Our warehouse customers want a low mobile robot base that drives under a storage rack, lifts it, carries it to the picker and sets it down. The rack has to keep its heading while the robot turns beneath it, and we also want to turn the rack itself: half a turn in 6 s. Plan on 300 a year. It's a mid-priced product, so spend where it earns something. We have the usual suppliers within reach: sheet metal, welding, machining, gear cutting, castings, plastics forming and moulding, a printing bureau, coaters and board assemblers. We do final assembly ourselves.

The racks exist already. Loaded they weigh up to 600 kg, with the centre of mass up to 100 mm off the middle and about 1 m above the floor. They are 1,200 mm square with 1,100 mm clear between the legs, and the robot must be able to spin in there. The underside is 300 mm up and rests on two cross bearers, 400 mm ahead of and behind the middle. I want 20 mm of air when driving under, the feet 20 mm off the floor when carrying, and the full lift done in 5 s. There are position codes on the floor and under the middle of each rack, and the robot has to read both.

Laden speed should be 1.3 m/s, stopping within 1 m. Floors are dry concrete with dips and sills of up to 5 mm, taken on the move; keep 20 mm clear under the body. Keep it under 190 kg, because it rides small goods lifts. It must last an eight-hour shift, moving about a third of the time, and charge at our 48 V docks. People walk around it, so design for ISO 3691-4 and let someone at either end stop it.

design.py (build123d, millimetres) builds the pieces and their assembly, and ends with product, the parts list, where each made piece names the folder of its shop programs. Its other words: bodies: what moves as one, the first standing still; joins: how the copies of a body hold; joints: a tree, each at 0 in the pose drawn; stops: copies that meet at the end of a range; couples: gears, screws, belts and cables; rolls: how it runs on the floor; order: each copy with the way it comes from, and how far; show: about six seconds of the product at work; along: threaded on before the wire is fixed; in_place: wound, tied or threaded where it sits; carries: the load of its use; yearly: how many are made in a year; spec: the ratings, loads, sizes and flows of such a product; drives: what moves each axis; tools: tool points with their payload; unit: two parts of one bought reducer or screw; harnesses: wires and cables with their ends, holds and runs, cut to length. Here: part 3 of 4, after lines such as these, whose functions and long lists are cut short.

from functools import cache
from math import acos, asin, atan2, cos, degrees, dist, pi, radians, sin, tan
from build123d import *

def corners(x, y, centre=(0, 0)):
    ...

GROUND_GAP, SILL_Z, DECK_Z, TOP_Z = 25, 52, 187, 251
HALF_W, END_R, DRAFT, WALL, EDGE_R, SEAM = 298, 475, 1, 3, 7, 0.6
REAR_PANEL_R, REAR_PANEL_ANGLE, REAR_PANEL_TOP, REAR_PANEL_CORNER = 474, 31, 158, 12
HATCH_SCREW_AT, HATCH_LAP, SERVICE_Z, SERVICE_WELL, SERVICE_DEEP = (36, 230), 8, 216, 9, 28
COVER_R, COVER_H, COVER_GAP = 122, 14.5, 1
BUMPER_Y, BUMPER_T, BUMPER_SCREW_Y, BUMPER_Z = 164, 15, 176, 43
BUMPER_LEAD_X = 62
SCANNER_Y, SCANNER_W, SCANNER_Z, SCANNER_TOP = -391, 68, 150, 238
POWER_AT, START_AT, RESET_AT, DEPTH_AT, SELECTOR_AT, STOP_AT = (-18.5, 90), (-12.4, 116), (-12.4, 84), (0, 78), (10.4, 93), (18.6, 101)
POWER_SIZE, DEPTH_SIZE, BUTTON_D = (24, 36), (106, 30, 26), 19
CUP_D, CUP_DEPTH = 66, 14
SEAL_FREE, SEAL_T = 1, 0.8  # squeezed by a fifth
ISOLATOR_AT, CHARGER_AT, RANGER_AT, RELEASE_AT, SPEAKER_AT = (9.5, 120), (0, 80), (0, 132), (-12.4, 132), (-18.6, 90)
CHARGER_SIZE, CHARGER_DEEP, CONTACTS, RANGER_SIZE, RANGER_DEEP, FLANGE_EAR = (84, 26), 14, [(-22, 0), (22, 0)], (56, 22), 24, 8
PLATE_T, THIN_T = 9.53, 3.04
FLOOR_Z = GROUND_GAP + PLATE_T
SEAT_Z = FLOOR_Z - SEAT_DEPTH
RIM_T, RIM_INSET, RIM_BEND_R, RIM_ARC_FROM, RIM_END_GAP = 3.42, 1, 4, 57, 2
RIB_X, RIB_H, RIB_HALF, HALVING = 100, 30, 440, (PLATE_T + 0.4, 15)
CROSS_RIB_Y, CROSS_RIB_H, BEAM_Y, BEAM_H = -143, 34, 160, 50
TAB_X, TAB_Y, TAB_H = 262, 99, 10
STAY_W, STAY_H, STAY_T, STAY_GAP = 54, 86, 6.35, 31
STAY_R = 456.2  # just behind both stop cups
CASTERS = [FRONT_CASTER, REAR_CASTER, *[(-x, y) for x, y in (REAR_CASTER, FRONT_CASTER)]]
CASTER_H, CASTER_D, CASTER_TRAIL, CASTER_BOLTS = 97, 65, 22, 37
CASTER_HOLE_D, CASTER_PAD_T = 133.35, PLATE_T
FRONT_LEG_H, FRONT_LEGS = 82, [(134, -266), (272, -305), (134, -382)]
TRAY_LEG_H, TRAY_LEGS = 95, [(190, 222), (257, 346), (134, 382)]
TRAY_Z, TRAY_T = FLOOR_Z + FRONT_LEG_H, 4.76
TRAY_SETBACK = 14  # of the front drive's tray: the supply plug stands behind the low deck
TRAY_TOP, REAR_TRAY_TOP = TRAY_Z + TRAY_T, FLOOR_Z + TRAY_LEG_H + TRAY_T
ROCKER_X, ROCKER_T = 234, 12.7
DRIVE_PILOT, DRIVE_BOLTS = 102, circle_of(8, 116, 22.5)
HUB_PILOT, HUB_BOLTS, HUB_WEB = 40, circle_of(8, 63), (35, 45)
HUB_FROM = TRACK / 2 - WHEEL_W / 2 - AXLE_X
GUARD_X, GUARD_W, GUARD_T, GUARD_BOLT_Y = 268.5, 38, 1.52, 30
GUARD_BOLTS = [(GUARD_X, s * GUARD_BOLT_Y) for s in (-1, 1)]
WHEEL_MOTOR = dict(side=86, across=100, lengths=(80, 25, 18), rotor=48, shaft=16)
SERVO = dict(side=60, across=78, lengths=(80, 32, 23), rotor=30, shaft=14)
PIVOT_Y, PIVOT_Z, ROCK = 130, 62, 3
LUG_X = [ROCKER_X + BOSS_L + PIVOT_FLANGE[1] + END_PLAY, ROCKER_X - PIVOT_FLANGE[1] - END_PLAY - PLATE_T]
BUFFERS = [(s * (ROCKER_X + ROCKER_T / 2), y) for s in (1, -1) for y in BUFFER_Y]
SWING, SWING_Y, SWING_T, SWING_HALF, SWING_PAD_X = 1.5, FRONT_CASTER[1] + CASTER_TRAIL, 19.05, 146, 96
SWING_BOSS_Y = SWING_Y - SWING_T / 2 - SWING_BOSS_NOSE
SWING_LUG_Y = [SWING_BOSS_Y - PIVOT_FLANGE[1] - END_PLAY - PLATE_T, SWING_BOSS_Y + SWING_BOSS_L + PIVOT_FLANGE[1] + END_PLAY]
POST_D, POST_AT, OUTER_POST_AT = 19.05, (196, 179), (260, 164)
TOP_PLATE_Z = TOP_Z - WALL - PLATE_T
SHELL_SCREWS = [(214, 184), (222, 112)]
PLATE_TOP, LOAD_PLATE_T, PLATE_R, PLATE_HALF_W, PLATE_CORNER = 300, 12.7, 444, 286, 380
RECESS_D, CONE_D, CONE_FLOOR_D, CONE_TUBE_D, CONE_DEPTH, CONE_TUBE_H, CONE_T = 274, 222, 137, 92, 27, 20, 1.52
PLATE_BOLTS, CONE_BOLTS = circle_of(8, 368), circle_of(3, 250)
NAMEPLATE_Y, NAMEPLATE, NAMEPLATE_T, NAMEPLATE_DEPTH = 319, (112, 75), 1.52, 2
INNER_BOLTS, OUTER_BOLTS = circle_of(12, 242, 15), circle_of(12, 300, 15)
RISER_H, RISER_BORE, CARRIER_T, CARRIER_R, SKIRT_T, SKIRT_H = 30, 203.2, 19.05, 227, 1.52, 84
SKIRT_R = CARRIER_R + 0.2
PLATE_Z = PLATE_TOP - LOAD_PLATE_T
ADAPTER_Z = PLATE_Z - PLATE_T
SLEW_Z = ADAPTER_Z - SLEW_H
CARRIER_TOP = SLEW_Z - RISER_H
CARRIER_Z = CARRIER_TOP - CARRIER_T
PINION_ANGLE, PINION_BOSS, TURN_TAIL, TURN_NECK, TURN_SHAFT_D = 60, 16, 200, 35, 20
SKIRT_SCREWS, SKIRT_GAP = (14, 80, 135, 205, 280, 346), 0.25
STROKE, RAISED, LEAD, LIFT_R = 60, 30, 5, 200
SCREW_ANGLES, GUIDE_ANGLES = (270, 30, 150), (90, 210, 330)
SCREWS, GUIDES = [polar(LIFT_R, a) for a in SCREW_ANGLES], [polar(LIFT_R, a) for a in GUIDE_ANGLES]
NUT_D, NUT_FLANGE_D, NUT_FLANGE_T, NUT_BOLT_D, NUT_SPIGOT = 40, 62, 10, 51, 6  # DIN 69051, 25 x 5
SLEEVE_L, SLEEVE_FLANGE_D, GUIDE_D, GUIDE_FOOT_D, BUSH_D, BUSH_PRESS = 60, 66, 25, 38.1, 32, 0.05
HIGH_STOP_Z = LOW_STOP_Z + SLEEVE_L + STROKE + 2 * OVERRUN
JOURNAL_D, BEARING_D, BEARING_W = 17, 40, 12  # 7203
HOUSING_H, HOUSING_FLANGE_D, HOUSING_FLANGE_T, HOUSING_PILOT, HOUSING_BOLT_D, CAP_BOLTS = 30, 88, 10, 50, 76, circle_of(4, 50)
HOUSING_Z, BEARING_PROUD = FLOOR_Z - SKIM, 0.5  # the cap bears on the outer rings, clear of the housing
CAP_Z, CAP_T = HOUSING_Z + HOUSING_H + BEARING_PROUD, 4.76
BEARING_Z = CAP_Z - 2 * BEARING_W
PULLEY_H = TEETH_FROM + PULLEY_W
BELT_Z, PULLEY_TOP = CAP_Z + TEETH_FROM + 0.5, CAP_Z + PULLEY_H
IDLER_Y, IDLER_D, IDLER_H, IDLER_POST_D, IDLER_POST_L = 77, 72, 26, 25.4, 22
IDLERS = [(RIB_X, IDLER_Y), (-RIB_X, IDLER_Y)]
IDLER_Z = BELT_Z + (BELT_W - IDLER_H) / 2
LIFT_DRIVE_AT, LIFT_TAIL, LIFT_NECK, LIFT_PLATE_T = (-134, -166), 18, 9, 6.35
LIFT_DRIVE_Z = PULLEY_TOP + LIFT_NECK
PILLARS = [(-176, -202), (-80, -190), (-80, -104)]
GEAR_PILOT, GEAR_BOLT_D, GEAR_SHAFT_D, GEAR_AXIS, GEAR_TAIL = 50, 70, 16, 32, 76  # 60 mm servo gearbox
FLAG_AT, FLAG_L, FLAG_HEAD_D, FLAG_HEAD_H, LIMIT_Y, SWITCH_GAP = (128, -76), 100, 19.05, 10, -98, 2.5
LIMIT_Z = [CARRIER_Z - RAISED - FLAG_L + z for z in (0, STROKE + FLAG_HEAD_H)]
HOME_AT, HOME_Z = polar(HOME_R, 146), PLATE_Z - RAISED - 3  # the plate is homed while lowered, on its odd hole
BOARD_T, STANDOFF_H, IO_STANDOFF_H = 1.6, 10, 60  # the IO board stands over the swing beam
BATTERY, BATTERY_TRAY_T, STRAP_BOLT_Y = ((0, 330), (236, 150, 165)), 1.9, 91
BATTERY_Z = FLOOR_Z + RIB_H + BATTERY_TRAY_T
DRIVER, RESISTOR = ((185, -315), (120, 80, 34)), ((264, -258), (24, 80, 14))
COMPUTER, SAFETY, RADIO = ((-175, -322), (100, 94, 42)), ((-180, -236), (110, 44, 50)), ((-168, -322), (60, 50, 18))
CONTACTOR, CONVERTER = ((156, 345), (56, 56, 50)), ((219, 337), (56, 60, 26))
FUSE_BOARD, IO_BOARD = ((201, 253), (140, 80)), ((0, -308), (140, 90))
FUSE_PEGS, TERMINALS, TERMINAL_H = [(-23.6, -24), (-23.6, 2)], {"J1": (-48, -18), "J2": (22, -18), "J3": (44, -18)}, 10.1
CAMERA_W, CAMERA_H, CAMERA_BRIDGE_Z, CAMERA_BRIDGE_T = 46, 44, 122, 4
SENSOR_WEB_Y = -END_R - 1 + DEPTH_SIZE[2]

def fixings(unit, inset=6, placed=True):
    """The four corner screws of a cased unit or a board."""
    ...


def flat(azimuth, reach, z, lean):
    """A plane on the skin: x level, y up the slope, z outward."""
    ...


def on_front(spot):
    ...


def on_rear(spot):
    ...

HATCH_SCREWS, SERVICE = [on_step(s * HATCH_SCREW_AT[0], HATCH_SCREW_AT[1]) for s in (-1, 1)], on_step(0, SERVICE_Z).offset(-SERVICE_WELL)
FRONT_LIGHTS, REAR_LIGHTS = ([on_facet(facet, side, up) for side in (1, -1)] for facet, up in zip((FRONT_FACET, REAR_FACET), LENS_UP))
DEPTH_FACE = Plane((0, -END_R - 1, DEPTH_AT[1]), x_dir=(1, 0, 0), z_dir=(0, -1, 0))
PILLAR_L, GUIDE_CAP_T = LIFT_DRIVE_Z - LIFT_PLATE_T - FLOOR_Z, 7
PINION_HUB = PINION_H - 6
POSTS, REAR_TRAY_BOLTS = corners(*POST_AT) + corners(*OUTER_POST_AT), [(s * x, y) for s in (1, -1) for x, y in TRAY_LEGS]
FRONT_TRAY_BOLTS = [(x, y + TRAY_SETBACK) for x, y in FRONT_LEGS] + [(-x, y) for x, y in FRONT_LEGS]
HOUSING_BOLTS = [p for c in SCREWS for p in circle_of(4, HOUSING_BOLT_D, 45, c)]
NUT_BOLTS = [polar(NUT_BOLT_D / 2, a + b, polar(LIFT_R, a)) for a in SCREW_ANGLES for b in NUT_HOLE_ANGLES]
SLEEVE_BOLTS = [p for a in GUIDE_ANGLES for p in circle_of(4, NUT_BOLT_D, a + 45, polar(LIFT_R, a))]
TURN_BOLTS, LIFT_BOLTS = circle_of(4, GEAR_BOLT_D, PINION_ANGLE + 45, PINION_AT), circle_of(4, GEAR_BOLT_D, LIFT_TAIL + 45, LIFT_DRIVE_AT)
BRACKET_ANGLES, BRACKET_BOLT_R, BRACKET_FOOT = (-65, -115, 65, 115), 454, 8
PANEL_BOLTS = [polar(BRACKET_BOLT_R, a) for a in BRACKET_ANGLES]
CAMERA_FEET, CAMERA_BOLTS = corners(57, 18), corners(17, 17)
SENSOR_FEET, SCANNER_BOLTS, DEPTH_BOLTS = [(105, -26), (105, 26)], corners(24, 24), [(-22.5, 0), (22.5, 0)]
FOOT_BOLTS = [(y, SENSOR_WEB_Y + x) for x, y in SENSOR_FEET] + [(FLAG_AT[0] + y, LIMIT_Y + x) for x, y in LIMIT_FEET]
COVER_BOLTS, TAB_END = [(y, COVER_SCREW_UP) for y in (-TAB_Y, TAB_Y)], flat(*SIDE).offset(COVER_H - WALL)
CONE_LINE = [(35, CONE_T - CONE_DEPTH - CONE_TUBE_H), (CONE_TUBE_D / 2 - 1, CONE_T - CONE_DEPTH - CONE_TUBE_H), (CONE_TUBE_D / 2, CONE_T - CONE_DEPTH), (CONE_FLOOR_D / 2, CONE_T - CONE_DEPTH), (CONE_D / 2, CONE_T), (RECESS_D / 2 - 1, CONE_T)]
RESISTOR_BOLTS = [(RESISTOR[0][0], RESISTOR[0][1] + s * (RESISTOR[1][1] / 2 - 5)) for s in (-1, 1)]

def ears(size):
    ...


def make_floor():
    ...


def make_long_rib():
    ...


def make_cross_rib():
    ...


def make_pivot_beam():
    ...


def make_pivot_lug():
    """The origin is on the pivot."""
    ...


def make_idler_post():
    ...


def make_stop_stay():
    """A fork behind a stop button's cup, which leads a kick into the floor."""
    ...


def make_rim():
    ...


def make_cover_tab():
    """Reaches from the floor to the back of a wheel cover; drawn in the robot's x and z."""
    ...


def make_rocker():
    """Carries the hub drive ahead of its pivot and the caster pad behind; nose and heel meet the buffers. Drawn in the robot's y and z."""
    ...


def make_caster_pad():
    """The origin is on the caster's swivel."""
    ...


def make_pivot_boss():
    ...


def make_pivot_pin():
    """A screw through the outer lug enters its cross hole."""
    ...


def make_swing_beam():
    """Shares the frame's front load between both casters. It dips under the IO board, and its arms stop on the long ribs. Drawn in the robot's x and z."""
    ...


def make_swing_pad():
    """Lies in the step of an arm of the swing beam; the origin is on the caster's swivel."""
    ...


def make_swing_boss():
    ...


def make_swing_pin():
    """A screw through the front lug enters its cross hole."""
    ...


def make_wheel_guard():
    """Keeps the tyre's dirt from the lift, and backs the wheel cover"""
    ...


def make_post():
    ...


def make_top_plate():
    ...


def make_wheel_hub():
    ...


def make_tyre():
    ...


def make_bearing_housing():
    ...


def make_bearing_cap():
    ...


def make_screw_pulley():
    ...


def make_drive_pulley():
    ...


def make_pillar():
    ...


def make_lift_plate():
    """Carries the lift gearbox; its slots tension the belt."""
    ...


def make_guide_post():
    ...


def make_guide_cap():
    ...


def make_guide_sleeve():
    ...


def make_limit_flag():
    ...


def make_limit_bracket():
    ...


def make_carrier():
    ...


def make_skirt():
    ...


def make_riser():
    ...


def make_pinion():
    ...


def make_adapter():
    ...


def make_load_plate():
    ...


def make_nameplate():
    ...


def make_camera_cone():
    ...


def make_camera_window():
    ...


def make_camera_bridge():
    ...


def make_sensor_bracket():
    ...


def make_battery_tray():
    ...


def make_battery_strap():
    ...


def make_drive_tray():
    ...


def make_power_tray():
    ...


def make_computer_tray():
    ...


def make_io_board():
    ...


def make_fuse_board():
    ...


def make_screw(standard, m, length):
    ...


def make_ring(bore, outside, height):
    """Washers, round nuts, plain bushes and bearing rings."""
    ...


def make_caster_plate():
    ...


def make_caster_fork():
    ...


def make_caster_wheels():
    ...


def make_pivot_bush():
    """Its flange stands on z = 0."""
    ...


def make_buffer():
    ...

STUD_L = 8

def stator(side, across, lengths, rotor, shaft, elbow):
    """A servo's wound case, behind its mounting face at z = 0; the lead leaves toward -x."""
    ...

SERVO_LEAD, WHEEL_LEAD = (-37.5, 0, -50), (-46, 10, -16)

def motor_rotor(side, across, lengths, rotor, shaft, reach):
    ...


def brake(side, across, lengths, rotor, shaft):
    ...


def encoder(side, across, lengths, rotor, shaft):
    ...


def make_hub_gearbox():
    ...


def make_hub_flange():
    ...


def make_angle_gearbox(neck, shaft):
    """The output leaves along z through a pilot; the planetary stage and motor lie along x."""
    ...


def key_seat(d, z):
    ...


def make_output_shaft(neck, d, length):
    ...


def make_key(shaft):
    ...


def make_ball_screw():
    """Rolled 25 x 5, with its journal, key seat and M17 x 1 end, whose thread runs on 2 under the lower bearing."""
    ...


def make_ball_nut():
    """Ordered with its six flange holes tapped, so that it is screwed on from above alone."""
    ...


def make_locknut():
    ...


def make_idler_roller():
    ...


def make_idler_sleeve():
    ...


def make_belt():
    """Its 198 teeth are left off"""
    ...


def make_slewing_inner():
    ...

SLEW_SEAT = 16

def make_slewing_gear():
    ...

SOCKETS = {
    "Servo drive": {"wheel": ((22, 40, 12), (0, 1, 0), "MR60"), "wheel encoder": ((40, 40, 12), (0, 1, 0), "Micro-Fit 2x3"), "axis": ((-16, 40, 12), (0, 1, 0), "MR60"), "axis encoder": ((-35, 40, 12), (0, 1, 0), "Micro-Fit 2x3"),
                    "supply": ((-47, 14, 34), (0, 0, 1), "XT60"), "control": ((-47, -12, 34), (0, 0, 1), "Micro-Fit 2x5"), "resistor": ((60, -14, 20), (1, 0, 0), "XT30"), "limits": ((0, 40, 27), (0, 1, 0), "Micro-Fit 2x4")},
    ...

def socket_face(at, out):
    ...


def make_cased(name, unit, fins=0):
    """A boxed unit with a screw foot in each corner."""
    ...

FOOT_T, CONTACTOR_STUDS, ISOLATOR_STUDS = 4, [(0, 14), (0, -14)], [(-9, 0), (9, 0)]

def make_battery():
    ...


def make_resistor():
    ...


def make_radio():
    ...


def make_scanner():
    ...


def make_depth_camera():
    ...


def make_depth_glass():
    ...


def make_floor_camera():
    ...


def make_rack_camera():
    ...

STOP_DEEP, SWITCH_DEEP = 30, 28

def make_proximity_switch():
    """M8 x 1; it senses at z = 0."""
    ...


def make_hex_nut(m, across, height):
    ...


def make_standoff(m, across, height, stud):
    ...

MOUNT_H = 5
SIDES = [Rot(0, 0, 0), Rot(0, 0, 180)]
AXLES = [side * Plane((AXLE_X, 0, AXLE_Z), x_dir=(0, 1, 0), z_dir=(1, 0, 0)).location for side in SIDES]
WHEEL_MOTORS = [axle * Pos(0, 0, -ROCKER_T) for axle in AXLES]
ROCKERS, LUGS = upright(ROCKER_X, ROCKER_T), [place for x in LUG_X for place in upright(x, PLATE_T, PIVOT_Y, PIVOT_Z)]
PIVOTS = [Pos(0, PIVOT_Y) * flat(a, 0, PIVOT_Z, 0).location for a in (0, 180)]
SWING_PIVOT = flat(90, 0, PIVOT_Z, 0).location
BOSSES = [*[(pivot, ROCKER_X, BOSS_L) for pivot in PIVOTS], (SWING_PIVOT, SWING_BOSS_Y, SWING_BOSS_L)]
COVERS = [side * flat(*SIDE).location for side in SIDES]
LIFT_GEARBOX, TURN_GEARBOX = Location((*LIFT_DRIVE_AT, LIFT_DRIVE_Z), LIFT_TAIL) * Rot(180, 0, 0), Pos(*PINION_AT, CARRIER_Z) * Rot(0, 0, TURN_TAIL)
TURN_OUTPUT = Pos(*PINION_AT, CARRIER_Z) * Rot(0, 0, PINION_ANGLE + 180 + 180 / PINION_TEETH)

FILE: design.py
SERVOS = [box * Plane((GEAR_TAIL, 0, -GEAR_AXIS), x_dir=(0, s, 0), z_dir=(-1, 0, 0)).location for box, s in ((LIFT_GEARBOX, -1), (TURN_GEARBOX, 1))]
LIGHTS = [face.location for face in FRONT_LIGHTS + REAR_LIGHTS]
STOPS = [face.location * Pos(0, 0, 1 - CUP_DEPTH) for face in (on_front(STOP_AT), on_rear(STOP_AT))]
*BUTTONS, SELECTOR = [on_front(spot).offset(SEAL_T).location for spot in (START_AT, RESET_AT, SELECTOR_AT)]
RELEASE = on_rear(RELEASE_AT).offset(SEAL_T - 0.1).location  # the panel curves away under its seal
SENSORS = [*[Pos(FLAG_AT[0], FLAG_AT[1] - FLAG_HEAD_D / 2 - SWITCH_GAP, z) * Rot(-90, 0, 0) for z in LIMIT_Z], Pos(*HOME_AT, HOME_Z)]
DRIVE_TRAYS = [Pos(0, TRAY_SETBACK, TRAY_TOP), SIDES[1] * Pos(0, 0, REAR_TRAY_TOP)]
DRIVERS = [top * Pos(*DRIVER[0]) for top in DRIVE_TRAYS]
IO_FEET, FUSE_FEET = ([Pos(*p, z) for p in fixings(unit, 5)] for unit, z in ((IO_BOARD, FLOOR_Z), (FUSE_BOARD, REAR_TRAY_TOP)))
FLIP = Rot(180, 0, 0)


def spread(spots, z=0, places=(Location(),), turned=Location()):
    return [place * Pos(x, y, z) * turned for place in places for x, y in spots]


# Every screw: name -> (standard, thread, length, places). All that go into tapped metal have a nylon locking patch.
FASTENERS = {
    "Caster screw": ("ISO7380", 8, 16, spread(corners(CASTER_BOLTS, CASTER_BOLTS), CASTER_H - 8, spread(CASTERS), FLIP)),
    "Floor screw": ("ISO10642", 8, 20, spread(POSTS + GUIDES, GROUND_GAP, turned=FLIP)),
    "Top plate screw": ("ISO10642", 8, 20, spread(POSTS, TOP_Z - WALL)),
    "Pin screw": ("ISO4762", 5, 20, spread([(s * (LUG_X[0] + PLATE_T / 2), PIVOT_Y) for s in (1, -1)] + [(0, SWING_LUG_Y[0] + PLATE_T / 2)], FLOOR_Z + BEAM_H)),
    "Guard screw": ("ISO7380", 4, 8, spread(GUARD_BOLTS, TOP_PLATE_Z - GUARD_T, SIDES, FLIP)),
    "Hub drive screw": ("ISO4762", 6, 20, spread(DRIVE_BOLTS, 8, AXLES)),
    "Wheel screw": ("ISO4762", 8, 20, spread(HUB_BOLTS, HUB_FROM + HUB_WEB[1], AXLES)),
    "Bearing cap screw": ("ISO10642", 3, 10, spread(CAP_BOLTS, CAP_Z + CAP_T, spread(SCREWS))),
    "Housing screw": ("ISO4762", 6, 18, spread(HOUSING_BOLTS, HOUSING_Z + HOUSING_FLANGE_T)),
    "Idler screw": ("ISO7380", 8, 40, spread(IDLERS, IDLER_Z + IDLER_H)),
    "Pillar screw": ("ISO4762", 8, 80, spread(PILLARS, LIFT_DRIVE_Z + 2)),
    "Lift gearbox screw": ("ISO10642", 5, 16, spread(LIFT_BOLTS, LIFT_DRIVE_Z - LIFT_PLATE_T, turned=FLIP)),
    "Shaft end screw": ("ISO7380", 5, 12, [LIFT_GEARBOX * Pos(0, 0, LIFT_NECK + PULLEY_H + 1.5), TURN_OUTPUT * Pos(0, 0, TURN_NECK + PINION_HUB + 1.5)]),
    "Carrier screw": ("ISO4762", 6, 30, spread(SLEEVE_BOLTS + [FLAG_AT], CARRIER_TOP)),
    "Flange screw": ("ISO4762", 6, 30, spread(NUT_BOLTS, CARRIER_TOP)),
    "Turn gearbox screw": ("ISO4762", 5, 30, spread(TURN_BOLTS, CARRIER_TOP)),
    "Guide cap screw": ("ISO10642", 8, 20, spread(GUIDES, HIGH_STOP_Z + GUIDE_CAP_T)),
    "Inner race screw": ("ISO4762", 8, 60, spread(INNER_BOLTS, SLEW_Z + SLEW_SEAT)),
    "Skirt screw": ("ISO7380", 4, 8, [flat(a - 90, SKIRT_R + SKIRT_T, CARRIER_Z + CARRIER_T / 2, 0).location for a in SKIRT_SCREWS]),
    "Adapter screw": ("ISO10642", 8, 20, spread(OUTER_BOLTS, PLATE_Z)),
    "Plate screw": ("ISO10642", 8, 22, spread(PLATE_BOLTS, PLATE_TOP)),
    "Cone screw": ("ISO7380", 4, 8, spread(CONE_BOLTS, PLATE_Z + CONE_T)),
    "Foot screw": ("ISO7380", 5, 10, spread(CAMERA_FEET, FLOOR_Z + CAMERA_BRIDGE_T) + spread(FOOT_BOLTS, FLOOR_Z + THIN_T)),
    "Floor camera screw": ("ISO10642", 3, 8, spread(CAMERA_BOLTS, CAMERA_BRIDGE_Z)),
    "Rack camera screw": ("ISO4762", 4, 8, spread([(-29, 0), (29, 0)], CAMERA_BRIDGE_Z + FOOT_T)),
    "Sensor screw": ("ISO7380", 4, 8, spread(SCANNER_BOLTS, SCANNER_Z - THIN_T, [Pos(0, SCANNER_Y)], FLIP) + spread(DEPTH_BOLTS, -DEPTH_SIZE[2] - THIN_T, [DEPTH_FACE.location], FLIP)),
    "Tray screw": ("ISO7380", 5, 10, spread(FRONT_TRAY_BOLTS, TRAY_TOP) + spread(REAR_TRAY_BOLTS, REAR_TRAY_TOP)),
    "Unit screw": ("ISO4762", 4, 8, spread(fixings(DRIVER) + RESISTOR_BOLTS, FOOT_T, DRIVE_TRAYS) + spread(fixings(COMPUTER) + fixings(SAFETY), TRAY_TOP + FOOT_T)
                   + spread(fixings(CONTACTOR) + fixings(CONVERTER), REAR_TRAY_TOP + FOOT_T)),
    "Board screw": ("ISO7380", 3, 6, spread([(0, 0)], IO_STANDOFF_H + BOARD_T, IO_FEET) + spread([(0, 0)], STANDOFF_H + BOARD_T, FUSE_FEET)),
    "Strap screw": ("ISO4762", 4, 10, spread(corners(RIB_X, STRAP_BOLT_Y, BATTERY[0]), BATTERY_Z + BATTERY_TRAY_T)),
    "Bracket screw": ("ISO7380", 5, 16, spread(PANEL_BOLTS, FLOOR_Z + BRACKET_FOOT)),
    "Rear panel screw": ("ISO7380", 4, 10, [on_rear(spot).location * Pos(x, 0, (REAR_PANEL_R ** 2 - (abs(x) - 3.8) ** 2) ** 0.5 - REAR_PANEL_R) for spot, size in ((CHARGER_AT, CHARGER_SIZE), (RANGER_AT, RANGER_SIZE)) for x, _ in ears(size)]),
    "Bumper screw": ("ISO7380", 4, 12, [flat(a, HALF_W - RIM_INSET + 8, BUMPER_Z, 0).location * Pos(s * BUMPER_SCREW_Y, 0) for a in (0, 180) for s in (-1, 1)]),
    "Wheel cover screw": ("ISO10642", 4, 10, spread(COVER_BOLTS, COVER_H, COVERS)),
    "Shell screw": ("ISO7380", 5, 12, spread([p for s in SHELL_SCREWS for p in corners(*s)], TOP_Z)),
    "Hatch screw": ("ISO10642", 3, 8, [face.location for face in HATCH_SCREWS]),
}


def screws(name):
    *size, places = FASTENERS[name]
    return [place * make_screw(*size) for place in places]


def copies(piece, places):
    return [place * piece for place in places]


# Wiring
CAN = ["+24V", "GND", "CANH", "CANL"]
FUSE_PINS = {"J4": ["GND", "+48V1"], "J5": ["GND", "+48V2"], "J6": ["+24VC", "+48VC", "GND", "GND"], "J7": ["+24V", "GND", "COIL+", "COIL-"], "J8": ["COIL+", "COIL-"]}
DRIVE_CONTROL = [[*CAN, "STO1", "STO2", "RELEASE", f"SPEED{k}A", f"SPEED{k}B", switch] for k, switch in ((1, "LOW"), (2, "HOME"))]
RELEASE_AMPS, DRIVE_AMPS, CONVERTER_AMPS = 0.8, 18, 2
BATTERY_AMPS, TRUNK = 2 * DRIVE_AMPS + CONVERTER_AMPS, "10 mm2 silicone"
SCANNER_PINS = ["+24V", "GND", "OSSD1", "OSSD2", "FIELD_A1", "FIELD_A2", "FIELD_B1", "FIELD_B2"]
FRONT_CONTROLS = {"start": ["+24V", "START"], "reset": ["+24V", "RESET"], "power": ["WAKE1", "WAKE2"], "stop": ["STOP_A", "STOP_A1", "STOP_B", "STOP_B1"], "selector": ["+24V", "MODE1", "+24V", "MODE2"]}
REAR_CONTROLS = {"laser": ["+24V", "GND", "REAR"], "speaker": ["SPK+", "SPK-"], "stop": ["STOP_A1", "STOP_A2", "STOP_B1", "STOP_B2"], "release": ["+24V", "RELEASE"]}
FRONT_LOOM = {"right light": ["+24V", "LAMP2"], "bumper": ["EDGE1", "GND"], "left light": ["+24V", "LAMP1"]}
REAR_LOOM = {"panel": sum(REAR_CONTROLS.values(), []), "right light": ["+24V", "LAMP4"], "bumper": ["EDGE2", "GND"], "left light": ["+24V", "LAMP3"]}
REAR_BUS = {"drive": DRIVE_CONTROL[1], "battery": ["WAKE1", "WAKE2"]}
IO_PINS = {"J1": FUSE_PINS["J7"], "J3": [*sum(REAR_LOOM.values(), []), ""], "J4": sum(FRONT_CONTROLS.values(), []), "J5": sum(FRONT_LOOM.values(), []), "J6": CAN, "J7": DRIVE_CONTROL[0], "J8": sum(REAR_BUS.values(), []),
           "J2": ["+24V", "GND", "STOP_A", "STOP_A2", "STOP_B", "STOP_B2", "EDGE1", "EDGE2", "REAR", "RESET", "MODE1", "MODE2", "SAFE", "COIL+", "COIL-", *DRIVE_CONTROL[0][4:], *DRIVE_CONTROL[1][7:]]}
UNITS = {"Servo drive-1": DRIVERS[0], "Servo drive-2": DRIVERS[1], "Computer-1": Pos(*COMPUTER[0], TRAY_TOP), "Safety controller-1": Pos(*SAFETY[0], TRAY_TOP), "Battery-1": Pos(*BATTERY[0], BATTERY_Z),
         "Scanner-1": Pos(0, SCANNER_Y, SCANNER_Z), "Depth camera-1": DEPTH_FACE.location, "Floor camera-1": Pos(0, 0, CAMERA_BRIDGE_Z - CAMERA_BRIDGE_T), "Rack camera-1": Pos(0, 0, CAMERA_BRIDGE_Z),
         "Contactor-1": Pos(*CONTACTOR[0], REAR_TRAY_TOP), "Converter-1": Pos(*CONVERTER[0], REAR_TRAY_TOP), "Radio-1": Pos(*RADIO[0], TRAY_TOP + COMPUTER[1][2])}


def mounts(on, z, bundle, **spots):
    """Tie mounts on a level face: name -> (x, y, heading)."""
    return {name.replace("_", " "): (on, Pos(x, y, z) * Rot(0, 0, heading - 90), bundle) for name, (x, y, heading) in spots.items()}


def on_wall(azimuth, reach, along, z, angle=0):
    return flat(azimuth, reach, z, 0).location * Location((along, 0), angle)


# name -> (what it sticks to, place, bundle diameter)
TIES = {
    **mounts("Floor-1", FLOOR_Z, 10, trunk_1=(-57, -195, 90), trunk_2=(-58, -70, 90), trunk_3=(-56, 60, 90), trunk_4=(-54, 188, 80), trunk_5=(-26, 285, 100), trunk_6=(-14, 380, 90)),
    **mounts("Floor-1", FLOOR_Z, 7, rear_right=(-62, 443, 180), front_left=(76, -392, -60), front_right=(-72, -398, 215)),
    **mounts("Floor-1", FLOOR_Z, 4, rear_left=(22, 420, 0)),
    **mounts("Floor-1", FLOOR_Z, 11, feed_1=(60, 136, -90), feed_2=(58, 50, -90), feed_3=(68, -70, -90), feed_4=(77, -195, -90)),
    **mounts("Floor-1", FLOOR_Z, 8, camera_1=(36, -118, -50), camera_2=(56, -200, -90)),
    **mounts("Sensor bracket-1", FLOOR_Z + THIN_T, 5, front_cross=(0, -388, 180), lamp_cross=(0, -366, 0)),
    **mounts("Drive tray-1", TRAY_TOP, 10, left_wheel=(216, TRAY_SETBACK - 222, -90), lift=(159, TRAY_SETBACK - 222, -90)),
    **mounts("Drive tray-2", REAR_TRAY_TOP, 10, right_wheel=(-216, 222, 90), turn=(-159, 222, 90)),
    **mounts("Drive tray-1", TRAY_TOP, 4, front_lamp=(180, TRAY_SETBACK - 376, 0), limits=(185, TRAY_SETBACK - 222, -90)),
    **mounts("Drive tray-2", REAR_TRAY_TOP, 6, rear_drive=(-152, 378, -90)),
    "computer lamp": ("Computer-1", on_wall(-90, COMPUTER[1][1] / 2 - COMPUTER[0][1], -170, TRAY_TOP + 15, -90), 3),
    "rear lamp": ("Contactor-1", on_wall(90, CONTACTOR[0][1] + CONTACTOR[1][1] / 2, -CONTACTOR[0][0], 158, 90), 3),
    **{f"panel {k}": ("Rear panel-1", on_wall(270 - angle, THIN_T + 0.1 - REAR_PANEL_R, 0, z, 90), 5) for k, (angle, z) in enumerate(((-6, 107), (3, 107), (11, 78)), 1)},
    "lift brake": ("Lift brake-1", SERVOS[0] * on_wall(180, SERVO["side"] / 2, 0, -96), 10),
    "feed 5": ("Servo drive-1", on_wall(180, DRIVER[1][0] / 2 - DRIVER[0][0], 297 - TRAY_SETBACK, TRAY_TOP + 24), 9),
    **mounts("Battery tray-1", BATTERY_Z, 9, cross_1=(40, 241, 180), cross_2=(-40, 241, 180)),
}


def ties(*names):
    return {name: {"tie": f"Tie mount-{k}", "at": list(Plane(place).from_local_coords((0, 0, MOUNT_H + bundle / 2))), "along": list(Plane(place).y_dir)} for k, (name, (_, place, bundle)) in enumerate(TIES.items(), 1) if name in names}


def board_tie(k, at):
    """A tie round one of the IO board's standoffs, which keeps a rising bundle off the swing beam and the lift belt."""
    return {"tie": f"Long standoff-{k}", "at": list((IO_FEET[k - 1] * Pos(*at, 36)).position), "along": [0, 0, 1]}


def end(on, by, place, at, out, row=(1, 0, 0), **words):
    """The end of a harness, given in its piece's coordinates."""
    face = Plane(place)
    way = lambda v: [round(c, 4) for c in face.from_local_coords(v) - face.origin]
    return {"on": on, "by": by, "at": list(face.from_local_coords(at)), "out": way(out), "row": way(row), **words}


def plug(on, socket, **words):
    at, out, by = SOCKETS[on[:-2]][socket]
    return end(on, by, UNITS[on], at, out, socket_face(at, out).x_dir, **words)


def io(ref):
    return {"board": "IO board-1", "ref": ref}


def fuses(ref, **words):
    return {"board": "Fuse board-1", "ref": ref, **words}


def terminal(ref):
    return fuses(ref, by="ring M5", at=[*(a + b for a, b in zip(FUSE_BOARD[0], TERMINALS[ref])), REAR_TRAY_TOP + STANDOFF_H + BOARD_T + TERMINAL_H], out=[0, 1, 0])


def link(a, b, nets, size, amps, first=1):
    """One wire for each net, from that pin of a onward to pin 1 of b onward."""
    colours = {"GND": "black", "CANH": "yellow", "CANL": "green", "U": "brown", "V": "black", "W": "grey"}
    return [[f"{net}>LAMP" if "LAMP" in net else net, f"{a}.{first + k}", f"{b}.{k + 1}", f"{size} {colours.get(net, 'red' if net[0] == '+' else 'blue')}", RELEASE_AMPS if net == "RELEASE" else amps] for k, net in enumerate(nets)]


def loom(branches, hub="hub"):
    wires = []
    for name, nets in branches.items():
        wires += link(hub, name, nets, "AWG24", 0.2, len(wires) + 1)
    return wires


def can_pair(a, b, first=3, last=3):
    return {"kind": "2x0.14 twisted pair", "d": 2.4, "from": a, "to": b, "cores": [[net, str(first + k), str(last + k), colour, 0.1] for k, (net, colour) in enumerate(zip(CAN[2:], ("yellow", "green")))]}


def inline(pair, side, mates):
    """One half of a plug pair, where a panel or a bumper parts from its loom."""
    by, at, out = PAIRS[pair]
    return {"by": by, "at": list(at), "out": [side * c for c in out], "row": [0, 0, 1], "mates": mates, "after": WIRED}


def lead(name, a, b, way, nets=(), size="AWG22", amps=0.5, cable=None, **words):
    """A harness of one run."""
    content = {"cables": [{**cable, "from": "a", "to": "b"}]} if cable else {"wires": link("a", "b", nets, size, amps)}
    return {"name": name, "after": WIRED, "ends": {"a": a, "b": b}, "runs": [{"via": ["a", *way, "b"], **words}], **content}


def motor_lead(name, motor, drive, socket, way, amps, after=None):
    cores = zip(("+5V", "0V", "DATA+", "DATA-", "BRAKE+", "BRAKE-"), ("red", "black", "blue", "white", "brown", "grey"))
    return {"name": f"{name.capitalize()} motor", "after": after or WIRED, "holds": ties(name, *way),
            "ends": {"motor": motor, "phases": plug(drive, socket, keyed="by its reach"), "feedback": plug(drive, f"{socket} encoder", keyed="by its reach")},
            "runs": [{"via": ["motor", *way, name], "cover": "braid"}, [name, 42, "phases"], [name, 47, "feedback"]],
            "wires": link("motor", "phases", "UVW", "AWG14 silicone", amps),
            "cables": [{"kind": "6x0.14 screened robot cable", "d": 4.6, "from": "motor", "to": "feedback", "cores": [[net, str(k + 3), str(k), colour, 0.4] for k, (net, colour) in enumerate(cores, 1)]}]}


def panel_end(on, place, depth=SWITCH_DEEP, by="solder"):
    return end(on, by, place, (0, 0, -depth), (0, 0, -1), pitch=4)


def stop_end(k, up):
    return end(f"Stop button-{k}", "solder", STOPS[k - 1], (0, 10.5 * up, 6 - STOP_DEEP), (0, up, 0), (0, 0, 1), pitch=2.5)


def loom_ends(which, lights):
    """What the looms of both ends have: a bumper and two lights."""
    return {"bumper": inline(f"{which} bumper", -1, f"{which} bumper.b"), **{f"{hand} light": {"board": f"Light board-{n}", "ref": "J1"} for hand, n in zip(("left", "right"), lights)}}


def switch_end(k):
    return end(f"Proximity switch-{k}", "lead", SENSORS[k - 1], (0, 0, -30), (0, 0, -1))


def stud(on, place, at, out, axis=(0, 0, 1)):
    return end(on, "ring M5", place, at, out, axis)


WIRED, USB = "Bumper screw-4", {"kind": "USB cable", "d": 3.6, "amps": 0.6}
RESISTOR_LEAD = (RESISTOR[0][0], RESISTOR[0][1] + 11 - RESISTOR[1][1] / 2, RESISTOR[1][2] - 2.5)
PAIRS = {"Rear panel": ("Micro-Fit 2x7", (30, 440, 66), (1, 0, 0)), "Rear bumper": ("Micro-Fit 2x1", (58, 422, 43), (1, 0, 0)), "Front bumper": ("Micro-Fit 2x1", (-50, -424, 43), (0, -1, 0))}
# Rails: 48 V 38 A from the battery (40 A fuse) through the main switch; the motor bus from there through the contactor and a 25 A fuse for each drive;
# 24 V 2.2 A from the converter (5 A fuse before it, 3 A behind) to the IO board; 3.3 V on that board; 5 V from the computer's USB ports and the drives' encoder ports.
# The silicone wires bear more than their fuses: 10 mm2 75 A, AWG12 38 A.
# Servo drive-1: left wheel, lift and its two limit switches. Servo drive-2: right wheel, turntable and its home switch. Each motor's lead carries its phases, encoder and brake.
# Both stop buttons (two channels in series), both bumpers, the scanner and the rear laser's output go to the safety controller, which drops the contactor and both drives' STO inputs.
# From both wheels' encoder tracks, LOW, HOME and the selector it picks one of the scanner's four fields and holds the speed to it: 0.3 m/s under a rack, 0.2 m/s in reverse.
# With the selector on manual, the robot may creep away from a pressed bumper while the reset button is held.
# The release button gives both wheel brakes 24 V from ahead of the contactor, and the safety controller keeps the torque off meanwhile: the robot can be pushed.
# CAN runs from the computer over the IO board, both drives and the battery to the rear laser; the first and last have their terminators switched on.
# The rocker switch wakes the battery. The docking contacts are dead until the battery sees a charger. Both panels are wired on the bench and plugged in.
HARNESSES = [
    *[motor_lead(f"{hand} wheel", end(f"Wheel stator-{k}", "lead", WHEEL_MOTORS[k - 1], WHEEL_LEAD, (-1, 0, 0), (0, 0, 1)), f"Servo drive-{k}", "wheel", [length, [s * 219, s * -130, z]], 19) for k, hand, s, length, z in ((1, "left", 1, 184, 142), (2, "right", -1, 195, 112))],
    motor_lead("lift", end("Lift stator-1", "lead", SERVOS[0], SERVO_LEAD, (0, 0, -1), (0, 1, 0)), "Servo drive-1", "axis", [47, "lift brake", 148, [90, -140, 135], [138, -163, 133]], 11),
    motor_lead("turn", end("Turn stator-1", "lead", SERVOS[1], SERVO_LEAD, (0, 0, -1), (0, 1, 0)), "Servo drive-2", "axis", [200, [-105, 140, 145], [-152, 168, 135]], 11, "Guide cap screw-1"),
    {"name": "Battery", "after": WIRED,
     "ends": {"battery": plug("Battery-1", "power"), "minus": terminal("J2"), "switch": stud("Main switch-1", on_rear(ISOLATOR_AT).location, (*ISOLATOR_STUDS[1], -26), (0, 1, 0), (0, 0, -1))},
     "runs": [["battery", 150, [200, 302, 208], [223, 282, 172], "minus"], ["battery", 285, [184, 342, 222], [150, 402, 222], [78, 436, 195], "switch"]],
     "wires": [["+48VB", "battery.1", "switch.1", f"{TRUNK} red", BATTERY_AMPS], ["GND", "battery.2", "minus.1", f"{TRUNK} black", BATTERY_AMPS]]},
    lead("Switched plus", stud("Main switch-1", on_rear(ISOLATOR_AT).location, (*ISOLATOR_STUDS[0], -26), (0, 1, 0), (0, 0, -1)), stud("Contactor-1", UNITS["Contactor-1"], (*CONTACTOR_STUDS[0], CONTACTOR[1][2] + 2), (0, 1, 0)),
         [155, [105, 433, 182], [148, 408, 190]], ["+48V"], TRUNK, BATTERY_AMPS),
    lead("Converter feed", stud("Contactor-1", UNITS["Contactor-1"], (*CONTACTOR_STUDS[0], CONTACTOR[1][2] + 3), (1, 0, 0)), terminal("J3"), [170, [215, 345, 191], [234, 290, 173]], ["+48V"], TRUNK, CONVERTER_AMPS),
    lead("Motor bus", stud("Contactor-1", UNITS["Contactor-1"], (*CONTACTOR_STUDS[1], CONTACTOR[1][2] + 2), (0, -1, 0)), terminal("J1"), [92], ["+48VM"], TRUNK, 2 * DRIVE_AMPS),
    lead("Converter", fuses("J6"), end("Converter-1", "lead", UNITS["Converter-1"], (22, 0, CONVERTER[1][2]), (0, 0, 1), (0, 1, 0)), [95, [248, 308, 190]], FUSE_PINS["J6"], "AWG18", 3, cover="ties"),
    lead("Coil", fuses("J8"), end("Contactor-1", "lead", UNITS["Contactor-1"], (12, -CONTACTOR[1][1] / 2, 44), (0, -1, 0)), [55, [174, 295, 183]], FUSE_PINS["J8"], amps=0.2, cover="twisted"),
    lead("Charge", end("Charging block-1", "lead", on_rear(CHARGER_AT).location, (0, 0, -CHARGER_DEEP), (0, 0, -1)), plug("Battery-1", "charge"), [160, [-12, 432, 88], [-45, 432, 120], [-60, 442, 155]], ["GND", "+48VCH"], "AWG12 silicone", 20),
    {"name": "Front feed", "after": WIRED, "holds": {**ties("feed 1", "feed 2", "feed 3", "feed 4", "feed 5"), "board": board_tie(2, (4, 9)), "join": {"at": [138, 232, 190], "along": [-1, 0, -0.5]}},
     "ends": {"bus": fuses("J4", keyed="both sockets are alike"), "low": fuses("J7"), "drive": plug("Servo drive-1", "supply"), "hub": io("J1")},
     "runs": [["bus", 92, [180, 230, 203], "join"], ["low", 122, [190, 275, 209], [160, 248, 206], "join"], {"via": ["join", 238, [106, 228, 150], [72, 216, 80], [62, 188, 47], "feed 1", 88, "feed 2", 124, "feed 3", 127, "feed 4"], "cover": "braid"},
              ["feed 4", 83, [70, -246, 46], "board", 105, [80, -250, 98], [106, -266, 122], "feed 5", 76, [123, -274, 185], "drive"], ["board", 106, [68, -250, 104], [58, -258, 136], "hub"]],
     "wires": link("bus", "drive", FUSE_PINS["J4"], "AWG12 silicone", DRIVE_AMPS) + link("low", "hub", FUSE_PINS["J7"], "AWG18", 3)},
    {"name": "Rear feed", "after": WIRED, "holds": ties("cross 1", "cross 2"), "ends": {"bus": fuses("J5", keyed="both sockets are alike"), "drive": plug("Servo drive-2", "supply")},
     "runs": [["bus", 240, [175, 255, 195], [112, 245, 148], [78, 243, 88], "cross 1", 85, "cross 2", 250, [-85, 242, 98], [-112, 243, 180], [-134, 272, 213], "drive"]],
     "wires": link("bus", "drive", FUSE_PINS["J5"], "AWG12 silicone", DRIVE_AMPS)},
    *[lead(f"Braking resistor {k}", end(f"Braking resistor-{k}", "lead", top, RESISTOR_LEAD, (0, -1, 0)), plug(f"Servo drive-{k}", "resistor"), [53, list((top * Pos(269, -316, 17)).position)], ["RB+", "RB-"], "AWG18 silicone", 2) for k, top in enumerate(DRIVE_TRAYS, 1)],
    {"name": "Limit switches", "after": WIRED, "holds": ties("limits"), "ends": {"hub": plug("Servo drive-1", "limits"), "low": switch_end(1), "high": switch_end(2)},
     "runs": [["hub", 55, "limits"], ["limits", 136, [172, -176, 113], [135, -143, 80], "low"], ["limits", 121, [175, -176, 135], [135, -140, 140], "high"]],
     "wires": loom({name: ["+24V", "GND", name.upper()] for name in ("low", "high")})},

    {**lead("Home switch", plug("Servo drive-2", "limits"), switch_end(3), [100, [-190, 215, 158], "post", 95, [-208, 192, 208], [-214, 162, 202]], ["+24V", "GND", "HOME"], "AWG24", 0.2),
     "holds": {"post": {"tie": "Post-3", "at": [-POST_AT[0], POST_AT[1] + POST_D / 2 + 2.5, 188], "along": [0, 0, 1]}}},
    {"name": "Rear loom", "after": "Board screw-1", "holds": {**ties(*(f"trunk {k}" for k in range(1, 7)), "rear right", "rear left", "rear drive", "rear lamp"), "board": board_tie(3, (0, 8.5))},
     "ends": {"hub": io("J3"), "bus": io("J8"), "drive": plug("Servo drive-2", "control"), "battery": plug("Battery-1", "signal", after=WIRED), "panel": inline("Rear panel", -1, "Rear panel.hub"), **loom_ends("Rear", (3, 4))},
     "runs": [["hub", 104, [-50, -258, 134], [-63, -250, 104], "board"], ["bus", 120, [-24, -260, 132], [-50, -250, 102], "board"],
              {"via": ["board", 83, [-63, -246, 46], "trunk 1", 127, "trunk 2", 134, [-57, 0, 50], "trunk 3", 130, "trunk 4", 103, "trunk 5", 98, "trunk 6"], "cover": "braid"},
              ["trunk 6", 100, [-24, 430, 43], "rear right"], ["trunk 6", 70, [-6, 412, 42], "rear left"], ["trunk 6", 90, [-10, 422, 54], "panel"],
              ["rear right", 100, [-88, 445, 62], [-80, 436, 92], "battery"], ["rear right", 195, [-106, 448, 60], [-122, 432, 115], [-146, 410, 142], "rear drive"],
              ["rear drive", 105, [-150, 362, 160], [-143, 346, 196], "drive"], ["rear drive", 180, [-162, 362, 158], [-205, 385, 198], "right light"],
              ["rear left", 30, "bumper"], ["rear left", 225, [62, 414, 70], [104, 415, 135], [130, 392, 157], "rear lamp", 140, [208, 384, 185], "left light"]],
     "wires": loom(REAR_LOOM) + [wire for wire in loom(REAR_BUS, "bus") if wire[0] not in CAN[2:]],
     "cables": [can_pair("bus", "drive"), can_pair("drive", "battery"), can_pair("battery", "panel", last=13)]},
    {"name": "Rear panel", "after": "Rear panel screw-4", "holds": ties("panel 1", "panel 2", "panel 3"),
     "ends": {"hub": inline("Rear panel", 1, "Rear loom.panel"), "laser": panel_end("Rear laser-1", on_rear(RANGER_AT).location, RANGER_DEEP, "lead"), "speaker": panel_end("Speaker-1", on_rear(SPEAKER_AT).location, 22),
              "release": panel_end("Release button-1", RELEASE), "stop": stop_end(2, 1)},
     "runs": [["hub", 58, [66, 452, 74], "panel 3", 115, [106, 446, 86], [124, 418, 132], "stop"], ["hub", 80, [54, 444, 82], [46, 458, 104], "panel 2", 75, [2, 452, 108], [0, 436, 122], "laser"], ["panel 2", 77, "panel 1"],
              ["panel 1", 90, [-76, 448, 112], [-86, 422, 126], "release"], ["panel 1", 130, [-100, 444, 98], [-128, 412, 94], "speaker"]],
     "wires": loom(REAR_CONTROLS), "cables": [can_pair("hub", "laser", 13, 4)]},
    {"name": "Front panel", "after": "Power switch-1", "holds": {name: {**hold, "after": WIRED} for name, hold in ties("front left", "front cross", "front right").items()},
     "ends": {"hub": {**io("J4"), "after": WIRED}, "start": panel_end("Push button-1", BUTTONS[0]), "reset": panel_end("Push button-2", BUTTONS[1]), "power": panel_end("Power switch-1", on_front(POWER_AT).location),
              "selector": panel_end("Selector-1", SELECTOR), "stop": stop_end(1, -1)},
     "runs": [["hub", 140, [44, -356, 128], [56, -370, 95], [64, -374, 52], "front left"], ["front left", 90, [88, -410, 62], [78, -416, 88], "selector"], ["front left", 100, [100, -410, 70], [126, -412, 68], "stop"],
              ["hub", 148, [34, -360, 128], [33, -380, 95], [28, -386, 52], "front cross", 78, "front right"], ["front right", 110, [-96, -406, 70], [-92, -414, 108], "start"], ["front right", 70, [-90, -412, 62], "reset"],
              ["front right", 130, [-118, -404, 60], [-134, -404, 84], "power"]],
     "wires": loom(FRONT_CONTROLS)},
    {"name": "Front loom", "after": WIRED, "holds": {**ties("lamp cross", "front lamp", "computer lamp"), "board": board_tie(1, (3, -4))}, "ends": {"hub": io("J5"), **loom_ends("Front", (1, 2))},
     "runs": [["hub", 130, [-32, -355, 124], [-30, -366, 95], [-26, -366, 50], "lamp cross", 84, "board", 142, [94, -362, 108], [122, -364, 131], "front lamp", 120, [214, -362, 146], [236, -334, 170], "left light"],
              ["hub", 140, [-40, -358, 126], [-48, -378, 90], [-50, -396, 52], "bumper"], ["hub", 165, [-56, -364, 136], [-118, -378, 138], "computer lamp", 125, [-215, -384, 144], "right light"]],
     "wires": loom(FRONT_LOOM)},
    *[lead(f"{which} bumper", end(f"Bumper-{k}", "lead", SIDES[k - 1], (BUMPER_LEAD_X, END_R - 14, BUMPER_Z), (0, -1, 0)), inline(f"{which} bumper", 1, f"{which} loom.bumper"), way, branches["bumper"], "AWG24", 0.2)
      for k, which, branches, way in ((1, "Rear", REAR_LOOM, [60, [80, 436, 43]]), (2, "Front", FRONT_LOOM, [33]))],
    lead("Safety link", io("J2"), plug("Safety controller-1", "link"), [220, [-64, -288, 145], [-94, -252, 200], [-135, -238, 220]], IO_PINS["J2"], "AWG24", 0.3, cover="braid"),
    lead("Scanner link", plug("Safety controller-1", "scanner"), plug("Scanner-1", "supply"), [205, [-70, -246, 156], [-5, -285, 158]], SCANNER_PINS, "AWG24", 0.2, cover="sleeve"),
    lead("Computer supply", io("J6"), plug("Computer-1", "supply"), [85, [-66, -335, 138], [-92, -340, 151]], CAN, amps=1.3, cover="twisted"),
    lead("Front drive control", io("J7"), plug("Servo drive-1", "control"), [124, [78, -305, 150], [115, -312, 177]], IO_PINS["J7"], "AWG24", 0.2, cover="twisted"),
    lead("Service", end("Service socket-1", "lead", SERVICE.location, (0, 0, -SERVICE_DEEP), (0, 0, -1)), plug("Computer-1", "service"), [165, [-20, -250, 178], [-42, -292, 168]], cable={"kind": "Cat6", "d": 3.6}) | {"after": "@front shell"},
    lead("Scanner data", plug("Scanner-1", "data"), plug("Computer-1", "scanner"), [108, [-42, -310, 160]], cable={"kind": "Cat6", "d": 4.5}),
    lead("Depth camera", plug("Depth camera-1", "data"), plug("Computer-1", "depth"), [168, [-15, -388, 95], [-62, -354, 124]], cable=USB),
    lead("Radio", end("Radio-1", "lead", UNITS["Radio-1"], (-RADIO[1][0] / 2, -10, 9), (-1, 0, 0), (0, 1, 0)), plug("Computer-1", "radio"), [115, [-244, -320, 168], [-266, -304, 152]], cable={**USB, "d": 3}),
    {"name": "Code cameras", "after": WIRED, "holds": ties("camera 1", "camera 2"),
     "ends": {"floor": plug("Floor camera-1", "data"), "rack": plug("Rack camera-1", "data"), "floor port": plug("Computer-1", "floor"), "rack port": plug("Computer-1", "rack")},
     "runs": [["floor", 105, [4, -80, 62], "camera 1"], ["rack", 140, [10, -68, 108], [12, -82, 62], "camera 1", 90, [52, -150, 45], "camera 2"], ["camera 2", 280, [42, -234, 75], [20, -246, 128], [-22, -296, 142], [-58, -313, 140], "floor port"], ["camera 2", 290, [46, -236, 75], [28, -250, 126], [-12, -306, 140], "rack port"]],
     "cables": [{**USB, "from": name, "to": f"{name} port"} for name in ("floor", "rack")]},
]

if __name__ == "__main__":
    assembly = Compound(children=[
        Location((0, 0, GROUND_GAP)) * make_floor(),  # Floor-1
        *copies(make_long_rib(), [flat(0, s * RIB_X - PLATE_T / 2, FLOOR_Z, 0).location for s in (1, -1)]),  # Long rib
        Location((0, CROSS_RIB_Y + PLATE_T / 2, FLOOR_Z), (90, 0, 0)) * make_cross_rib(),  # Cross rib-1
        Location((0, BEAM_Y + PLATE_T / 2, FLOOR_Z), (90, 0, 0)) * make_pivot_beam(),  # Pivot beam-1
        *copies(make_pivot_lug(), LUGS + [SWING_PIVOT * Pos(0, 0, y) for y in SWING_LUG_Y]),  # Pivot lug
        *copies(make_idler_post(), spread(IDLERS, IDLER_Z - IDLER_POST_L)),  # Idler post
        *copies(make_stop_stay(), [flat(s * (90 - STOP_AT[0]), STAY_R - STAY_T, FLOOR_Z, 0).location for s in (-1, 1)]),  # Stop stay
        *copies(make_rim(), SIDES),  # Rim
        *copies(make_cover_tab(), spread([(0, y + PLATE_T / 2) for y in (-TAB_Y, TAB_Y)], 0, SIDES, Rot(90, 0, 0))),  # Cover tab
        *copies(make_caster_plate(), spread(CASTERS)),  # Caster plate
        *copies(make_caster_fork(), spread(CASTERS)),  # Caster fork
        *copies(make_caster_wheels(), spread([(0, CASTER_TRAIL)], CASTER_D / 2, spread(CASTERS), Rot(0, 90, 0))),  # Caster wheels
        *copies(make_post(), spread(POSTS, SEAT_Z)),  # Post
        *copies(make_buffer(), spread(BUFFERS, FLOOR_Z)),  # Buffer
        *copies(make_rocker(), ROCKERS),  # Rocker
        *copies(make_caster_pad(), [Pos(*CASTERS[1], CASTER_H), Pos(*CASTERS[2], CASTER_H + CASTER_PAD_T) * Rot(0, 180, 0)]),  # Caster pad
        *copies(make_pivot_boss(), spread([(0, 0)], ROCKER_X, PIVOTS)),  # Pivot boss
        *copies(make_pivot_bush(), [pivot * seat for pivot, start, length in BOSSES for seat in (Pos(0, 0, start) * FLIP, Pos(0, 0, start + length))]),  # Pivot bush
        *copies(make_pivot_pin(), spread([(0, 0)], LUG_X[1], PIVOTS)),  # Pivot pin
        Location((0, SWING_Y + SWING_T / 2, 0), (90, 0, 0)) * make_swing_beam(),  # Swing beam-1
        *copies(make_swing_pad(), [Pos(*CASTERS[0], CASTER_H), Pos(*CASTERS[3], CASTER_H + CASTER_PAD_T) * Rot(0, 180, 0)]),  # Swing pad
        SWING_PIVOT * Location((0, 0, SWING_BOSS_Y)) * make_swing_boss(),  # Swing boss-1
        SWING_PIVOT * Location((0, 0, SWING_LUG_Y[1] + PLATE_T), (0, 180, 0)) * make_swing_pin(),  # Swing pin-1
        *copies(make_top_plate(), spread([(0, 0)], TOP_PLATE_Z, SIDES)),  # Top plate
        *copies(make_wheel_guard(), spread([(GUARD_X, 0)], 0, SIDES, Rot(0, 0, 90))),  # Wheel guard
        *copies(make_hub_gearbox(), AXLES),  # Hub gearbox
        *copies(make_hub_flange(), AXLES),  # Hub flange
        *copies(stator(**WHEEL_MOTOR, elbow=False), WHEEL_MOTORS),  # Wheel stator
        *copies(motor_rotor(**WHEEL_MOTOR, reach=ROCKER_T + 22), WHEEL_MOTORS),  # Wheel rotor
        *copies(brake(**WHEEL_MOTOR), WHEEL_MOTORS),  # Wheel brake
        *copies(encoder(**WHEEL_MOTOR), WHEEL_MOTORS),  # Wheel encoder
        *copies(make_wheel_hub(), spread([(0, 0)], HUB_FROM, AXLES)),  # Wheel hub
        *copies(make_tyre(), spread([(0, 0)], HUB_FROM, AXLES)),  # Tyre
        *copies(make_bearing_housing(), spread(SCREWS, HOUSING_Z)),  # Bearing housing
        *copies(make_bearing_cap(), spread(SCREWS, CAP_Z)),  # Bearing cap
        *copies(make_ring(27.04, BEARING_D, BEARING_W), [Pos(*p, BEARING_Z + k * BEARING_W) for p in SCREWS for k in (0, 1)]),  # Bearing outer ring
        *copies(make_ring(JOURNAL_D, 27, BEARING_W), [Pos(*p, BEARING_Z + k * BEARING_W) for p in SCREWS for k in (0, 1)]),  # Bearing inner ring
        *copies(make_locknut(), spread(SCREWS, BEARING_Z)),  # Locknut
        *copies(make_ball_screw(), spread(SCREWS)),  # Ball screw
        *copies(make_ball_nut(), [Rot(0, 0, a) * Pos(LIFT_R, 0, CARRIER_Z) for a in SCREW_ANGLES]),  # Ball nut
        *copies(make_screw_pulley(), spread(SCREWS, CAP_Z)),  # Screw pulley
        *copies(make_key(JOURNAL_D), [*spread(SCREWS, turned=key_seat(JOURNAL_D, PULLEY_TOP - PULLEY_H / 2).location), LIFT_GEARBOX * key_seat(GEAR_SHAFT_D, LIFT_NECK + PULLEY_H / 2).location]),  # Key
        TURN_OUTPUT * key_seat(TURN_SHAFT_D, TURN_NECK + PINION_HUB / 2).location * make_key(TURN_SHAFT_D),  # Pinion key-1
        *copies(make_idler_sleeve(), spread(IDLERS, IDLER_Z)),  # Idler sleeve
        *copies(make_idler_roller(), spread(IDLERS, IDLER_Z)),  # Idler roller
        Location((0, 0, BELT_Z)) * make_belt(),  # Belt-1
        *copies(make_pillar(), spread(PILLARS, FLOOR_Z)),  # Pillar
        *copies(make_ring(8.4, 16, 2), spread(PILLARS, LIFT_DRIVE_Z)),  # Pillar washer
        Location((0, 0, LIFT_DRIVE_Z - LIFT_PLATE_T)) * make_lift_plate(),  # Lift plate-1
        LIFT_GEARBOX * make_angle_gearbox(LIFT_NECK, GEAR_SHAFT_D),  # Lift gearbox-1
        LIFT_GEARBOX * make_output_shaft(LIFT_NECK, GEAR_SHAFT_D, PULLEY_H),  # Lift shaft-1
        Location((*LIFT_DRIVE_AT, CAP_Z), LIFT_TAIL) * make_drive_pulley(),  # Drive pulley-1
        TURN_GEARBOX * make_angle_gearbox(TURN_NECK, TURN_SHAFT_D),  # Turn gearbox-1
        TURN_OUTPUT * make_output_shaft(TURN_NECK, TURN_SHAFT_D, PINION_HUB),  # Turn shaft-1
        TURN_OUTPUT * Location((0, 0, TURN_NECK)) * make_pinion(),  # Pinion-1
        *copies(make_ring(5.3, 28, 1.5), spread([(0, 0)], -1.5, FASTENERS["Shaft end screw"][3])),  # Shaft end washer
        SERVOS[0] * stator(**SERVO, elbow=True),  # Lift stator-1
        SERVOS[0] * motor_rotor(**SERVO, reach=GEAR_TAIL - 18.2),  # Lift rotor-1
        SERVOS[0] * brake(**SERVO),  # Lift brake-1
        SERVOS[0] * encoder(**SERVO),  # Lift encoder-1
        SERVOS[1] * stator(**SERVO, elbow=True),  # Turn stator-1
        SERVOS[1] * motor_rotor(**SERVO, reach=GEAR_TAIL - 18.2),  # Turn rotor-1
        SERVOS[1] * brake(**SERVO),  # Turn brake-1
        SERVOS[1] * encoder(**SERVO),  # Turn encoder-1
        *copies(make_guide_post(), spread(GUIDES, SEAT_Z)),  # Guide post
        *copies(make_guide_cap(), spread(GUIDES, HIGH_STOP_Z)),  # Guide cap
        *copies(make_guide_sleeve(), [Rot(0, 0, a) * Pos(LIFT_R, 0, CARRIER_Z) for a in GUIDE_ANGLES]),  # Guide sleeve
        *copies(make_ring(GUIDE_D + 0.03, BUSH_D + BUSH_PRESS, 50), spread(GUIDES, CARRIER_Z + NUT_SPIGOT - 54)),  # Guide bush
        Location((0, 0, CARRIER_Z)) * make_carrier(),  # Carrier-1
        Location((0, 0, CARRIER_Z)) * make_skirt(),  # Skirt-1
        Location((*FLAG_AT, CARRIER_Z - FLAG_L)) * make_limit_flag(),  # Limit flag-1
        Location((FLAG_AT[0], LIMIT_Y, FLOOR_Z), 90) * make_limit_bracket(),  # Limit bracket-1
        *copies(make_proximity_switch(), SENSORS),  # Proximity switch
        *copies(make_hex_nut(8, 13, 4), [*[Pos(FLAG_AT[0], LIMIT_Y + THIN_T, z) * Rot(-90, 0, 0) for z in LIMIT_Z], Pos(*HOME_AT, TOP_PLATE_Z - 4)]),  # Switch nut
        Location((0, 0, CARRIER_TOP)) * make_riser(),  # Riser-1
        Location((0, 0, SLEW_Z)) * make_slewing_inner(),  # Slewing inner race-1
        Location((0, 0, SLEW_Z)) * make_slewing_gear(),  # Slewing gear-1
        Location((0, 0, ADAPTER_Z)) * make_adapter(),  # Adapter-1
        Location((0, 0, PLATE_Z)) * make_load_plate(),  # Load plate-1
        Location((0, NAMEPLATE_Y, PLATE_TOP - NAMEPLATE_DEPTH)) * make_nameplate(),  # Nameplate-1
        Location((0, 0, PLATE_Z)) * make_camera_cone(),  # Camera cone-1
        Location((0, 0, PLATE_Z + CONE_LINE[0][1])) * make_camera_window(),  # Camera window-1
        Location((0, 0, FLOOR_Z)) * make_camera_window(),  # Camera window-2
        Location((0, 0, FLOOR_Z)) * make_camera_bridge(),  # Camera bridge-1
        UNITS["Floor camera-1"] * make_floor_camera(),  # Floor camera-1
        UNITS["Rack camera-1"] * make_rack_camera(),  # Rack camera-1
        Location((0, SENSOR_WEB_Y, FLOOR_Z), 90) * make_sensor_bracket(),  # Sensor bracket-1
        UNITS["Scanner-1"] * make_scanner(),  # Scanner-1
        DEPTH_FACE.location * make_depth_camera(),  # Depth camera-1
        DEPTH_FACE.location * make_depth_glass(),  # Depth camera glass-1
        *copies(make_standoff(5, 8, TRAY_LEG_H, STUD_L), spread(REAR_TRAY_BOLTS, FLOOR_Z)),  # Tray standoff
        *copies(make_standoff(5, 8, FRONT_LEG_H, STUD_L), spread(FRONT_TRAY_BOLTS, FLOOR_Z)),  # Front tray standoff
        *copies(make_drive_tray(), spread([(0, 0)], -TRAY_T, DRIVE_TRAYS)),  # Drive tray
        Location((0, 0, REAR_TRAY_TOP - TRAY_T)) * make_power_tray(),  # Power tray-1
        Location((0, 0, TRAY_Z)) * make_computer_tray(),  # Computer tray-1
        *copies(make_cased("Servo drive", DRIVER, 10), DRIVERS),  # Servo drive
        *copies(make_resistor(), spread([RESISTOR[0]], 0, DRIVE_TRAYS)),  # Braking resistor
        UNITS["Computer-1"] * make_cased("Computer", COMPUTER, 10),  # Computer-1
        UNITS["Radio-1"] * make_radio(),  # Radio-1
        UNITS["Safety controller-1"] * make_cased("Safety controller", SAFETY),  # Safety controller-1
        UNITS["Contactor-1"] * make_cased("Contactor", CONTACTOR),  # Contactor-1
        UNITS["Converter-1"] * make_cased("Converter", CONVERTER, 4),  # Converter-1
        *copies(make_standoff(3, 5.5, STANDOFF_H, 5), FUSE_FEET),  # Standoff
        *copies(make_standoff(3, 5.5, IO_STANDOFF_H, 5), IO_FEET),  # Long standoff
        Location((*IO_BOARD[0], FLOOR_Z + IO_STANDOFF_H)) * make_io_board(),  # IO board-1
        Location((*FUSE_BOARD[0], REAR_TRAY_TOP + STANDOFF_H)) * make_fuse_board(),  # Fuse board-1
        Location((*BATTERY[0], BATTERY_Z - BATTERY_TRAY_T)) * make_battery_tray(),  # Battery tray-1
        UNITS["Battery-1"] * make_battery(),  # Battery-1
        *copies(make_battery_strap(), [Location((s * RIB_X, BATTERY[0][1], BATTERY_Z), 90) for s in (1, -1)]),  # Battery strap
